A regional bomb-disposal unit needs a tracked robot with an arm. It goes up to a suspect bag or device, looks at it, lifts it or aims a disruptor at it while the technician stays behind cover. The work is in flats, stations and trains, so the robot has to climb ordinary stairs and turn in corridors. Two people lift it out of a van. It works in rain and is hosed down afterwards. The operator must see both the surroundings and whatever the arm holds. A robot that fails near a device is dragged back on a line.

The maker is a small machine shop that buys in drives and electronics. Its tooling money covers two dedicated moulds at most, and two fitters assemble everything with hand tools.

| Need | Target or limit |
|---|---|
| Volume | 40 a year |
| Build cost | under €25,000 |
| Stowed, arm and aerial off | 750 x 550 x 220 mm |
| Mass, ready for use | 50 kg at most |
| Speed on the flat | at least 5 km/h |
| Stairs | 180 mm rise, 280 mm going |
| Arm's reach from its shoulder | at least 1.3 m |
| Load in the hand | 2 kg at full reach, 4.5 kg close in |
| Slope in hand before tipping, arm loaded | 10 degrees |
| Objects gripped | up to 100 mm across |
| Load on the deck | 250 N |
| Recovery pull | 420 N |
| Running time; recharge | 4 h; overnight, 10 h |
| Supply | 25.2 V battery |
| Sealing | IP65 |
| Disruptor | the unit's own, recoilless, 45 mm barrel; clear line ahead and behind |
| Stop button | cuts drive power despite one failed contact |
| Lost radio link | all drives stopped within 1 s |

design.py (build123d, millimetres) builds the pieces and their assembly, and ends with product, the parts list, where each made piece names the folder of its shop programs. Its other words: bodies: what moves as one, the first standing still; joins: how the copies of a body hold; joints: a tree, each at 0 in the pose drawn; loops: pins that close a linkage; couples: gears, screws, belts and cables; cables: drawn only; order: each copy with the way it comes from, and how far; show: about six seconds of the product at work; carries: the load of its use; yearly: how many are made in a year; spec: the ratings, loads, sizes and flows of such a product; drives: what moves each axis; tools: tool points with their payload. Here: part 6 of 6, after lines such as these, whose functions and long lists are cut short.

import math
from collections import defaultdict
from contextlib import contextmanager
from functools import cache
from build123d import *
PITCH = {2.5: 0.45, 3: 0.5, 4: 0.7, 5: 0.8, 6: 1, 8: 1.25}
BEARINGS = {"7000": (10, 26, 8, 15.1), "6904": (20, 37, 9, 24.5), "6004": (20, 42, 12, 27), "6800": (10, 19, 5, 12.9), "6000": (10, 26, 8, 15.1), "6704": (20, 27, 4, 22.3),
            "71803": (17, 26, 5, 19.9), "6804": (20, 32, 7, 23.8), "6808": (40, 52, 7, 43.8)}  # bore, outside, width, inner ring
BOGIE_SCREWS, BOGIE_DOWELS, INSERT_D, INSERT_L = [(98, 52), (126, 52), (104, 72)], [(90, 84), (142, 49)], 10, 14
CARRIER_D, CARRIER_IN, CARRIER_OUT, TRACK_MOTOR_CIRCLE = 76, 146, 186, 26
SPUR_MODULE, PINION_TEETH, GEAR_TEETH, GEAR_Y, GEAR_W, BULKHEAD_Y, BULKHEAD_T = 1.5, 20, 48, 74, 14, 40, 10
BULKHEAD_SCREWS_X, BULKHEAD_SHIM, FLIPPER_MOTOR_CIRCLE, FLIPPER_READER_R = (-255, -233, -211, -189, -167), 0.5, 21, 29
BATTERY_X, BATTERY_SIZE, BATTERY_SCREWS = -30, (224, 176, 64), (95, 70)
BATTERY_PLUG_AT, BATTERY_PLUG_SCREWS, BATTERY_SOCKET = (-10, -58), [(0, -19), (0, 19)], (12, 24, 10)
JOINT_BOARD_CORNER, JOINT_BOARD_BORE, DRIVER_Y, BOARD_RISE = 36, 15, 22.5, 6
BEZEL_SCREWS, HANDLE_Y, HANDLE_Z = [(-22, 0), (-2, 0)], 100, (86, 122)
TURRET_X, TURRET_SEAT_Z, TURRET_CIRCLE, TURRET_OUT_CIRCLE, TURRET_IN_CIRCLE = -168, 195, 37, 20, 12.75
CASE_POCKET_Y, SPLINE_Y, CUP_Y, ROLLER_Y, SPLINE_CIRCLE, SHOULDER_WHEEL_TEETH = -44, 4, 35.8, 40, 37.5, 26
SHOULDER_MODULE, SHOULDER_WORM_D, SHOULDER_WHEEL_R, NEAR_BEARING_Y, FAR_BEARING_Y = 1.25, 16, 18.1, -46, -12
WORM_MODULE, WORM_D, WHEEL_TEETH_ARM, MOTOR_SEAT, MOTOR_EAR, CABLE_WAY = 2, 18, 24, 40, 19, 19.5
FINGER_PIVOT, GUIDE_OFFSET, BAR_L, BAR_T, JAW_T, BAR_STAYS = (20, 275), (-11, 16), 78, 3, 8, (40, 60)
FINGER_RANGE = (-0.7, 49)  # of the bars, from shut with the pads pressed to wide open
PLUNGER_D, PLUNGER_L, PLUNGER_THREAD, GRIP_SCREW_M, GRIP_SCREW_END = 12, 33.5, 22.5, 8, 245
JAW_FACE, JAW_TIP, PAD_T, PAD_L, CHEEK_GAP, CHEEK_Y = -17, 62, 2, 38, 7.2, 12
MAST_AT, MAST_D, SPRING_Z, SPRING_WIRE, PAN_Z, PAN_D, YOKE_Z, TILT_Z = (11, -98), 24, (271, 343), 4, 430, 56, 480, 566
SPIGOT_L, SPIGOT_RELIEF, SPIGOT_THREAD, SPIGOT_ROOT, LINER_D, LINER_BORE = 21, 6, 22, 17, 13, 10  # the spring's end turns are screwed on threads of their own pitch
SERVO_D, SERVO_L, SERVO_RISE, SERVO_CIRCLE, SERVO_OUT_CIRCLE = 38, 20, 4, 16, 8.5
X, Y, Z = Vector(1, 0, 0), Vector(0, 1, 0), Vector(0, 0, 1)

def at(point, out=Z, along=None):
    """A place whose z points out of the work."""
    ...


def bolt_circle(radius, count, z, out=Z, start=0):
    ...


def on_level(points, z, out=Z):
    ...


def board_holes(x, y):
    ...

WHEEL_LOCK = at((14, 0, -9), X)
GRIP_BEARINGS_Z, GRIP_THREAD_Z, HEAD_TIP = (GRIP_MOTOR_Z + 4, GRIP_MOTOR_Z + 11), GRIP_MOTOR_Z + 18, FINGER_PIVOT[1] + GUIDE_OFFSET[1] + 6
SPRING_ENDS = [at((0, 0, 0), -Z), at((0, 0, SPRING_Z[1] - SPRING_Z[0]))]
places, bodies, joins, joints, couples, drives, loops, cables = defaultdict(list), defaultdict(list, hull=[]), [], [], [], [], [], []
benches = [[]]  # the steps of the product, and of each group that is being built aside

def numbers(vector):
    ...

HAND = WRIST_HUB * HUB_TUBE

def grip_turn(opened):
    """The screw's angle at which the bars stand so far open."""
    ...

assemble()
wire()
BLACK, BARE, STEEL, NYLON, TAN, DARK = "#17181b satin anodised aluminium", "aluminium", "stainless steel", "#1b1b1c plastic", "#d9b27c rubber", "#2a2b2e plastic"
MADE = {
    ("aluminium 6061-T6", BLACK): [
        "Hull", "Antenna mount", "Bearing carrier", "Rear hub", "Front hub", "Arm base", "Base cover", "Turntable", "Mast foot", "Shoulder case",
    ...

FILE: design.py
def thread(male, d, pitch, start, end):
    return {"male": male, "d": d, "pitch": pitch, "from": numbers(start), "to": numbers(end)}


def tapped(spots, m, depth, pitch=None):
    return [thread(False, m, pitch or PITCH[m], spot.position, (spot * Pos(0, 0, -depth)).position) for spot in spots]


def stud(m, pitch, start, end):
    return [thread(True, m, pitch, (0, 0, start), (0, 0, end))]


def bought(what, material, finish, grams, threads=None):
    return {"bought": what, "material": material, "finish": finish, "grams": grams, **({"threads": threads} if threads else {})}


def bought_unit(what, *parts):
    return {name: bought(what, *rest) for name, *rest in parts}


def arm_motor(which, what, grams):
    return bought_unit(what, (f"{which} motor", "steel", "grey steel", grams), (f"{which} motor shaft", "steel", "bright steel", 6))


def flat_set(which, ratio, torque):
    what = f"strain wave reducer, flat cup component set 25 with dowel holes in the cup and a flat in the hub's 19 mm bore, {ratio} to 1, {torque} N m"
    return bought_unit(what, (f"{which} circular spline", "cast iron", "grey steel", 120), (f"{which} flexspline", "alloy steel", "bright steel", 42), (f"{which} wave generator", "bearing steel", "bright steel", 78))


def worm_set(worm, wheel, module, teeth, grams, threads=None):
    """Worm and wheel are sold as a matched pair, with their ends and bore finished to order."""
    pair = f"of a matched worm gear set, module {module}, {teeth} to 1"
    return {worm: bought(f"worm shaft {pair}, case-hardened to 60 HRC and ground", "case-hardening steel", "bright steel", grams[0]),
            wheel: bought(f"throated worm wheel {pair}, CuSn12Ni", "phosphor bronze", "bronze", grams[1], threads)}


def socket(what, finish, grams, m, height):
    return bought(what, "aluminium", finish, grams, stud(m, 1, 0, -10) + stud(m, 1, height, height + 8))


def coupling(m):
    return [thread(False, m, 1, (0, 0, 0), (0, 0, 8))]


def standard(name):
    """The entry of a standard part, from its name."""
    *kind, size = name.split()
    norms = {"Cap screw": "ISO4762", "Button screw": "ISO7380", "Countersunk screw": "ISO10642", "Set screw": "ISO4026", "Washer": "ISO7089", "Nut": "ISO4032", "Dowel": "ISO2338"}
    kind = " ".join(kind)
    if kind in norms:
        return {"bought": f"{norms[kind]} {size}", "finish": "blackened steel" if kind in ("Cap screw", "Set screw") else STEEL}
    if kind.startswith("Bearing"):
        number = kind.split()[1]
        grams = {"7000": 19, "6904": 37, "6004": 69, "6800": 5, "6000": 19, "6704": 5, "71803": 8, "6804": 18, "6808": 33}[number]  # from the catalogue
        grams = round(grams * (0.3 if size == "inner" else 0.7), 1)
        if number[0] == "7":
            return bought("angular contact ball bearing {} AC, {} x {} x {}".format(number, *BEARINGS[number]), "bearing steel", "bright steel", grams)
        if number in ("6704", "6808", "6904"):
            return bought("deep groove ball bearing {}-2RS, {} x {} x {}".format(number, *BEARINGS[number]), "bearing steel", "bright steel", grams)
        return {"bought": kind.upper(), "grams": grams}  # sealed
    if kind == "Key":
        return bought(f"parallel key DIN 6885 A {size}", "steel", "steel", round(0.0072 * math.prod(map(int, size.split("x"))), 1))
    return {"Lip seal": bought(f"rotary shaft seal {size}, type AS, NBR", "rubber", "black rubber", 10),
            "Circlip": bought(f"shaft circlip DIN 471 {size}", "spring steel", "blackened steel", 1.2) | {"flexible": True}, "Board spacer": bought(f"spacer sleeve 3.2 x 6 x {size}", "aluminium", BARE, 1)}[kind]


pieces = {name: {"folder": name.lower().replace(" ", "_"), "material": material, "finish": finish} for (material, finish), names in MADE.items() for name in names}
pieces["Grip screw"]["threads"] = stud(GRIP_SCREW_M, PITCH[GRIP_SCREW_M], GRIP_THREAD_Z, GRIP_SCREW_END)
pieces["Plunger"]["threads"] = tapped([at((0, 0, -PLUNGER_L), -Z)], GRIP_SCREW_M, PLUNGER_THREAD)
pieces["Mast stub"]["threads"] = stud(SPIGOT_THREAD, SPRING_WIRE, SPRING_Z[0] + SPIGOT_RELIEF, SPRING_Z[0] + SPIGOT_L)
pieces["Mast tube"]["threads"] = stud(SPIGOT_THREAD, SPRING_WIRE, SPRING_Z[1] - SPIGOT_RELIEF, SPRING_Z[1] - SPIGOT_L)
pieces |= {
    **bought_unit("brushless planetary gear motor 60 mm, 24 V 200 W, 20 to 1, 9 N m, 22 at peak, hollow output, with spring brake and encoder",
                  ("Track motor", "steel", "grey steel", 1350, tapped(bolt_circle(TRACK_MOTOR_CIRCLE, 4, 0, -Z, 45), 5, 12)), ("Track motor output", "steel", "bright steel", 70)),
    **bought_unit("brushless planetary gear motor 52 mm, 24 V 60 W, 230 to 1, 30 N m, with spring brake and encoder",
                  ("Flipper motor", "steel", "grey steel", 1000, tapped(bolt_circle(FLIPPER_MOTOR_CIRCLE, 4, 0, -Z, 45), 5, 12)), ("Flipper motor shaft", "steel", "bright steel", 50)),
    **bought_unit("flat dc gear motor 42 mm, 24 V 15 W, 4 to 1, 0.2 N m, with spring brake and encoder",
                  ("Turret motor", "steel", "grey steel", 190, tapped(bolt_circle(16, 4, 0, -Z, 45), 3, 7)), ("Turret motor shaft", "steel", "bright steel", 5)),
    **arm_motor("Shoulder", "dc motor 32 mm, 24 V 80 W, 0.12 N m at 6500 rpm, with shaft seal, spring brake and encoder", 400),
    **arm_motor("Elbow", "dc motor 32 mm, 24 V 60 W, 0.07 N m at 8000 rpm, with shaft seal, spring brake and encoder", 330),
    **arm_motor("Wrist", "dc motor 32 mm, 24 V 30 W, 0.048 N m at 6000 rpm, with shaft seal, spring brake and encoder", 220),
    **arm_motor("Roll", "planetary gear motor 32 mm, 24 V 15 W, 530 to 1, 4 N m, with encoder", 240),
    **arm_motor("Grip", "flat planetary gear motor 32 mm, 24 V 30 W, 28 to 1, 1.1 N m at 215 rpm, 1.3 at peak, with encoder", 160),
    **worm_set("Shoulder worm", "Shoulder worm wheel", SHOULDER_MODULE, SHOULDER_WHEEL_TEETH, (70, 74), tapped([WHEEL_LOCK], 3, 4)),
    **worm_set("Worm", "Worm wheel", WORM_MODULE, WHEEL_TEETH_ARM, (80, 97)),
    **flat_set("Elbow", 100, 47),
    **flat_set("Wrist", 100, 47),
    **bought_unit("hollow-shaft servo actuator 38 mm, 12 V 6 W, 1 N m, IP67, with sealed bearing, driver and absolute encoder",
                  ("Servo case", "aluminium", "grey steel", 65, tapped([*bolt_circle(SERVO_CIRCLE, 4, 0), *bolt_circle(SERVO_CIRCLE, 4, -SERVO_L, -Z)], 3, 7)),
                  ("Servo output", "aluminium", BARE, 10, tapped(bolt_circle(SERVO_OUT_CIRCLE, 4, SERVO_RISE, start=45), 3, 7))),
    **bought_unit("strain wave reducer, hollow unit 17, 100 to 1, 24 N m, bore 19", ("Turret reducer housing", "alloy steel", "grey steel", 680),
                  ("Turret reducer output", "bearing steel", "bright steel", 200, tapped(bolt_circle(TURRET_OUT_CIRCLE, 12, 20), 3, 7)),
                  ("Turret reducer input", "alloy steel", "bright steel", 120, tapped(bolt_circle(TURRET_IN_CIRCLE, 6, -35.5, -Z), 3, 6))),
    **bought_unit("strain wave reducer, cup component set 25 with dowel holes in the cup and a flat in the hub's 19 mm bore, 100 to 1, 67 N m", ("Circular spline", "cast iron", "grey steel", 210), ("Flexspline", "alloy steel", "bright steel", 84),
                  ("Wave generator", "bearing steel", "bright steel", 126)),
    **bought_unit("crossed roller bearing 40 x 65 x 10, split outer ring, 10.6 kN", ("Roller bearing inner", "bearing steel", "bright steel", 70), ("Roller bearing outer", "bearing steel", "bright steel", 85)),
    **bought_unit("through-bore slip ring 12 x 34 x 14, 6 ways, 2 A", ("Slip ring stator", "PBT", DARK, 14), ("Slip ring rotor", "brass", "brass", 8)),
    "Limiter hub": bought("friction torque limiter 58 mm, 90 N m, bore 25 with 8 mm keyway: long hub and lining", "steel", "grey steel", 400, stud(40, 1.5, GEAR_W / 2, 23) + tapped([at((0, 20, -18.5), Y)], 5, 7.5)),
    "Limiter nut": bought("friction torque limiter 58 mm, 90 N m: plate, disc spring and nut", "steel", "blackened steel", 110, [thread(False, 40, 1.5, (0, 0, GEAR_W / 2), (0, 0, 22))]),
    "Motor pulley": bought("timing pulley 14-5M-09, bore 6", "aluminium", BARE, 8),
    "Turret belt": bought("timing belt 265-5M, 8 wide", "rubber", "black rubber", 8),
    "Bulkhead bush": bought("wrapped plain bush 40 x 44 x 10, lined with PTFE", "bronze", "bronze", 20),
    "Shim ring": bought("support washer 20 x 24 x 2", "steel", "steel", 2),
    "Worm shim": bought("bearing shim ring 22 x 26, about 0.5, picked to preload", "steel", "steel", 0.6),
    "Circlip 40": bought("shaft snap ring SW 40, without lugs, 39 x 43.6 x 1.5", "spring steel", "blackened steel", 3.4) | {"flexible": True},
    "Carrier o ring": {"bought": "ORING 73x1.5"},
    "Roll o ring": {"bought": "ORING 48x1.5"},
    "Pan o ring": {"bought": "ORING 38x1.5"},
    "Rod seal": bought("rod seal 12 x 22 x 7, with wiper lip, NBR", "rubber", "black rubber", 3),
    "Bogie o ring": {"bought": "ORING 10x1.5"},
    "Bogie insert": bought("self-tapping threaded insert M6 x 14, outside 10", "stainless steel", STEEL, 4.3, stud(INSERT_D, -1.5, INSERT_L, 0) + tapped([Pos(0, 0, INSERT_L)], 6, INSERT_L)),
    "Lead clip": bought("cable P-clip 7.5 mm, 6 wide, for M3", "PA6", DARK, 0.3),
    **bought_unit("bonded seal M5, 5.7 x 9 x 1, nitrile", ("Bonded seal ring", "steel", "zinc steel", 0.2), ("Bonded seal lip", "rubber NBR", "black rubber", 0.02)),
    "Tapping screw": {"bought": "TAPPING 2.9x9.5", "finish": "blackened steel"},
    "Encoder ring": bought("magnetic code ring 40 x 48, absolute", "steel", "grey steel", 15),
    "Small encoder ring": bought("magnetic code ring 28 x 35, absolute", "steel", "grey steel", 9.5),
    "Turret encoder ring": bought("magnetic code ring 75 x 83, absolute", "stainless steel", "grey steel", 27),
    "Home switch": bought("Hall switch 3 x 12, 5 V", "stainless steel", STEEL, 0.5),
    "Home magnet": {"bought": "MAGNET 2x1"},
    "Standoff": bought("hexagon standoff M3 x 6, male and female", "brass", "nickel", 1.3, stud(3, 0.5, 0, -6) + tapped([Pos(0, 0, BOARD_RISE)], 3, 5)),
    "Gap pad": bought("thermal gap pad 24 x 8 x 7, 6 W/m K", "silicone", "#8fa3b0 rubber", 4.1),
    "Track cord": bought("aramid tension cord 0.8, rubber dipped, 61 turns", "aramid", "#c9a64a rubber", 100),
    "Flipper cord": bought("aramid tension cord 0.8, rubber dipped, 25 turns", "aramid", "#c9a64a rubber", 25),
    "Breather": bought("membrane breather M12 x 1 with shield, IP67", "PA6", DARK, 9, stud(12, 1, 0, -8)),
    "Read head": bought("magnetic encoder read head, absolute 17 bit, 5 V, potted, with a 5 mm round socket", "PBT", DARK, 3),
    "Battery": bought("lithium-ion battery pack 25.2 V 21 Ah, with its own 40 A fuse and a blind-mate socket, whose protection board watches its cells and their temperature", "ABS", "#2f4b7c plastic", 4000, tapped(on_level(board_holes(*BATTERY_SCREWS), 0, -Z), 4, 8)),
    "Battery plug": bought("floating blind-mate battery connector with strain relief, 2 poles, 60 V 40 A, finds 2 mm", "PBT", DARK, 26, tapped(on_level(BATTERY_PLUG_SCREWS, 0), 4, 8)),
    "Motor drive": bought("brushless servo drive 24 V 15 A, 30 A peak, with brake output, enable input and CAN", "aluminium", "#35506e paint", 110),
    "Computer": bought("embedded computer 12 V 10 W, with CAN, video and analogue inputs, logic outputs and inertial unit", "aluminium", BARE, 240),
    "Radio": bought("video and data radio 12 V 6 W, 2.4 GHz", "aluminium", "grey paint", 90),
    "Driving camera": bought("driving camera 22 mm, 12 V 1 W", "aluminium", "black plastic", 15),
    "Driving lamp": bought("LED lamp 16 mm, 12 V 1 W", "aluminium", "#dfe3e6 plastic", 6),
    "Mast camera": bought("block camera 28 mm, 12 V 2 W", "aluminium", "black plastic", 35),
    "Gripper camera": bought("zoom camera with LED ring, 24 V 3 W, two-wire data", "aluminium", "black plastic", 110),
    "Camera glass": bought("window glass 46 x 3", "glass", "clear", 12.5),
    "Video encoder": bought("video encoder module 12 V 1 W", "aluminium", "grey paint", 12),
    "Laser sight": bought("laser sight 9 to 30 V, sealed", "aluminium", "#1f4668 paint", 60),
    "Aiming lamp": bought("LED spot lamp 30 mm, 9 to 30 V 3 W, sealed", "aluminium", "black paint", 50),
    "Mast spring": bought("close-wound mast spring 28 x 4 x 72", "stainless steel", STEEL, 125, tapped(SPRING_ENDS, SPIGOT_THREAD, SPIGOT_L, SPRING_WIRE)),
    "Mast liner": bought("silicone hose 10 x 13, 72 long", "silicone", "black rubber", 4.5),
    "Antenna": bought("whip antenna 2.4 GHz, 385 long, with TNC plug", "fibreglass", "black plastic", 60, [thread(False, 11.1, 0.907, (0, 0, 2), (0, 0, 11))]),
    "Antenna socket": bought("TNC bulkhead socket, 50 ohm, sealed, M10 x 1, on a 3 mm coaxial lead", "brass", "nickel", 11, stud(10, 1, 0, -10) + stud(11.1, 0.907, 2, 11)),
    "Tow handle": bought("bow handle 8 x 36, M5", "stainless steel", STEEL, 30, tapped(on_level([(0, s * (HANDLE_Z[1] - HANDLE_Z[0]) / 2) for s in (-1, 1)], 0, -Z), 5, 10)),
    "Lifting eye": bought("eye bolt M4 x 12", "stainless steel", STEEL, 5, stud(4, 0.7, 0, -12)),
    "Module knob": bought("fluted knob screw M6 x 22", "PA6", DARK, 25, stud(6, 1, 0, -22)),
    "Module wing screw": bought("wing screw M6 x 22", "stainless steel", STEEL, 20, stud(6, 1, 0, -22)),
    "Mast wing screw": bought("wing screw M5 x 40", "stainless steel", STEEL, 15, stud(5, 0.8, 0, -40)),
    "Main switch": bought("sealed latching push switch 16 mm, flush, 36 V 5 A", "stainless steel", STEEL, 14, stud(16, 1, 0, -10)),
    "Stop button": bought("emergency stop button 16 mm, twist release, 2 NC, 24 V 3 A", "PA6", "#4a2420 plastic", 25, stud(16, 1, 0, -10)),
    "Deck socket": socket("sealed circular panel socket M20, key B, 8 pins, 60 V 15 A", "#1f5f8b paint", 25, 20, 12),
    "Deck data socket": socket("sealed circular panel socket M20, key C, 8 pins, 60 V 5 A", "#1f5f8b paint", 25, 20, 12),
    "Tall socket": socket("sealed circular panel socket M16, raised, key A, 8 pins, 60 V 5 A", "#4c4f45 paint", 18, 16, 16),
    "Small socket": socket("sealed circular panel socket M16, key A, 8 pins, 60 V 5 A", "#2c3f52 paint", 12, 16, 3),
    "Power socket": socket("sealed circular panel socket M16, key B, 8 pins, 60 V 15 A", "#2c3f52 paint", 12, 16, 3),
    "Data socket": socket("sealed circular panel socket M16, key C, 8 pins, 60 V 5 A", "#2c3f52 paint", 12, 16, 3),
    "Payload socket": socket("sealed circular panel socket M16, key D, 8 pins, 60 V 5 A", "#2c3f52 paint", 12, 16, 3),
    "Charge socket": socket("sealed circular panel socket M16, key E, 2 pins, 60 V 5 A", "#2c3f52 paint", 12, 16, 3),
    "Mast socket": socket("sealed circular panel socket M12, 8 pins, 30 V 2 A", "nickel", 8, 12, 3),
    "Deck plug": bought("circular plug M20 with cable gland, key B, 8 pins, 60 V 15 A", "aluminium", "#33352f paint", 55, coupling(20)),
    "Deck data plug": bought("circular plug M20 with cable gland, key C, 8 pins, 60 V 5 A", "aluminium", "#33352f paint", 55, coupling(20)),
    "Small plug": bought("circular plug M16 with cable gland, key A, 8 pins, 60 V 5 A", "aluminium", DARK, 20, coupling(16)),
    "Power plug": bought("circular plug M16 with cable gland, key B, 8 pins, 60 V 15 A", "aluminium", DARK, 20, coupling(16)),
    "Data plug": bought("circular plug M16 with cable gland, key C, 8 pins, 60 V 5 A", "aluminium", DARK, 20, coupling(16)),
    "Socket cap": bought("sealing cap M16", "aluminium", DARK, 9, coupling(16)),
    "Mast plug": bought("circular plug M12, 8 pins, 30 V 2 A", "brass", "nickel", 14, coupling(12)),
    "Camera plug": bought("angled circular plug M12, 8 pins, 30 V 2 A", "brass", "nickel", 12, coupling(12)),
    "Threaded insert": bought("threaded insert for plastics M3 x 9.5", "brass", "brass", 0.7, tapped([Pos(0, 0, 9.5)], 3, 9.5)),
    "Cable bush": bought("rubber cable bush for a 6 mm hole and a 3 mm lead", "rubber", "black rubber", 0.2),
    "Lead gland": bought("cable gland M4 for a 2.5 mm lead", "brass", "nickel", 4, stud(4, 0.7, 0, -4)),
}
pieces |= {name: standard(name) for name in places if name not in pieces}

product = {
    "name": "Tracked bomb-disposal robot with arm",
    "yearly": 40,
    "pieces": pieces,
    "bodies": dict(bodies),
    # Every screw is set with thread locker, which also seals those that pass a wall, and the arm's caps, spigots and flanges without a gasket
    "joins": joins,
    "joints": joints,
    "couples": couples,
    "loops": loops,
    "drives": drives,
    # Ahead, the flippers bear the arm. Straight to the side, the rated load at full reach leaves only 2 degrees of slope: the computer, which knows
    # every joint's angle and the hull's lean, stops a move that would leave under 10 degrees, and so keeps that load within 1.3 m there.
    # Told at the console that the disruptor is on, it doesn't let the turret rest 2 to 16 degrees to the right, where the line behind would come near the antenna
    "tools": [{"on": "Gripper head-1", "at": numbers((HAND * Pos(0, 0, FINGER_PIVOT[1] + BAR_L + JAW_TIP - PAD_L)).position), "payload_kg": 2}],  # at full reach; 4.5 close in
    # Rails
    #   Battery, 25.2 V, 30 A fuse: from the blind-mate plug under the deck to the power board by the 6 mm lead, on an XT60. The pack's own 40 A fuse guards that lead.
    #   Switched, 25.2 V, 7 A fuse: through the main switch (red 4 mm lead) to the first two converters and the stop button. The two-pin socket beside the stop button
    #   charges the pack at 3 A, through a diode and the same fuse.
    #   Drives, 25.2 V, 25 A: through two 30 A relays in series, each with its coil on one of the stop button's contacts (yellow 3 mm lead). A third, small relay charges the rail
    #   through a fusible resistor, across the second; its coil and the motor drives' enable (yellow 2 mm lead) are on the second's contact. A stop opens them all, so that either
    #   half alone isolates; the spring brakes close, and a diode returns the motors' current to the pack. The computer also switches each coil (yellow 2 mm lead) and reads the volts
    #   behind both halves: it closes them in turn at each start, and leaves the rail off if one is live too soon, which shows a welded contact. The arm has a 15 A fuse.
    #   12 V, 2 A: a converter for computer, radio and driving cameras alone (red leads), which the stop leaves on.
    #   12 V, 4 A: a second converter for what is outside, with a fuse each for the mast's camera and video encoder (1 A), payload socket (2 A) and lamps (1 A); 1.6 A in all.
    #   12 V, 2 A: a third converter, on the drives' rail behind both relays, for the mast's two servos alone, so that a stop cuts them too.
    #   5 V, 0.5 A and 3.3 V, 0.25 A: on each joint board, for its encoders, controller and bus; its converter bears 72 V.
    # In the hull, on the computer's CAN bus (violet leads, which also pass the enable on)
    #   Left and right track motors (9.3 A from the rail; 23 A peak in their phases, at low speed), flipper motor (2.8 A, 4 A peak): one motor drive each (15 A, 30 A peak),
    #   fed by a red 5 mm lead; phases, brake and encoder share one 6 mm lead. The flipper shaft's read head: 2 mm lead to the flippers' drive.
    #   The computer shares the rail's 25 A out through the drivers' current limits: the tracks give way while the arm lifts.
    #   Driving cameras, radio and the mast's data: a lead each to the computer. Antenna: 3 mm coaxial lead from the radio to its TNC socket.
    # In the arm: one deck plug brings the drives' rail (10.3 A with all motors at their rating, 15 A peak; 2 x 1.5 mm2), the other CAN and video.
    # Each of the three leads is keyed apart at both ends (A mast, B power, C data), and so are the payload's and the charger's sockets (D, E).
    # From board to board, through the hollow shafts, go a 4 mm power lead (2 x 1 mm2; 6.3 A, 8.3 A peak at most; Micro-Fit 2 x 2, both poles doubled) and a 3 mm data lead (JST GH).
    # A TVS pair guards the bus at both data sockets of each board.
    # A joint board has two channels of 6 A, each with a brake output and an encoder input, and two inputs for read heads (2 mm leads). Its controller sets each
    # channel's current limit to that motor's peak, and reads its current and its fault line. A motor's lead ends in two small plugs, which pass every way.
    #   Arm base: shoulder motor (3.3 A, 5.2 A peak; 4 mm lead) and turret motor (0.7 A, 1.5 A peak), both with brakes and read heads.
    #   Shoulder hub: elbow motor (2.8 A, 3.5 A peak; 4 mm lead), its brake and read head.
    #   Elbow hub: wrist motor (1.4 A, 2.1 A peak), its brake and read head; the second channel switches the laser sight and the aiming lamp (0.2 A).
    #   Wrist hub: roll motor (0.7 A, 1 A peak) and its home switch; grip motor (1.4 A, 1.7 A peak) and its encoder, through the slip ring: the current limit sets
    #   the grip, and the fingers find their zero by closing. The gripper camera (0.13 A) has a socket of its own, with the video pair and 24 V behind a resettable
    #   0.5 A fuse; it is a Pico-Clasp, which no read head's plug fits. This board ends the bus with 120 ohm.
    # In the mast: the third deck plug brings 12 V, the servos' own 12 V and data, through the turret's bore to the video encoder, the pan and tilt servos (drivers inside) and the camera.
    # There is no fan: the hull sheds the heat, and gap pads take that of the arm's drivers into the base cover and the hubs.
    "cables": cables,
    "order": benches[0],
    "carries": [{"on": ["Deck-1"], "newtons": 250}],
    "show": [
        {"move": {"left track": 360, "right track": 360, "pan": -150, "tilt": 10, "flippers": 35}, "seconds": 1.5},
        {"move": {"shoulder": 105, "elbow": 75, "wrist": -10, "flippers": 0, "grip": grip_turn(FINGER_RANGE[1])}, "seconds": 2},
        {"move": {"shoulder": 123, "elbow": 87, "wrist": 0, "gripper roll": 90, "tilt": -10}, "seconds": 1},
        {"move": {"grip": grip_turn(10)}, "seconds": 1.2},
        {"move": {"shoulder": 95, "elbow": 60, "wrist": -50, "turret": 40, "tilt": 20}, "seconds": 1.6},
    ],
    "spec": {"grams": 36500, "volts": 25.2, "ip": 65, "run_hours": 4,  # the mass is an estimate: 27 kg of platform, with arm and mast
             "loads": [{"on": "Gripper head-1", "newtons": 45}, {"on": "Tow handle-1", "newtons": 420, "way": [1, 0, 0]}, {"joint": "flippers", "newton_metres": 90}]},
}
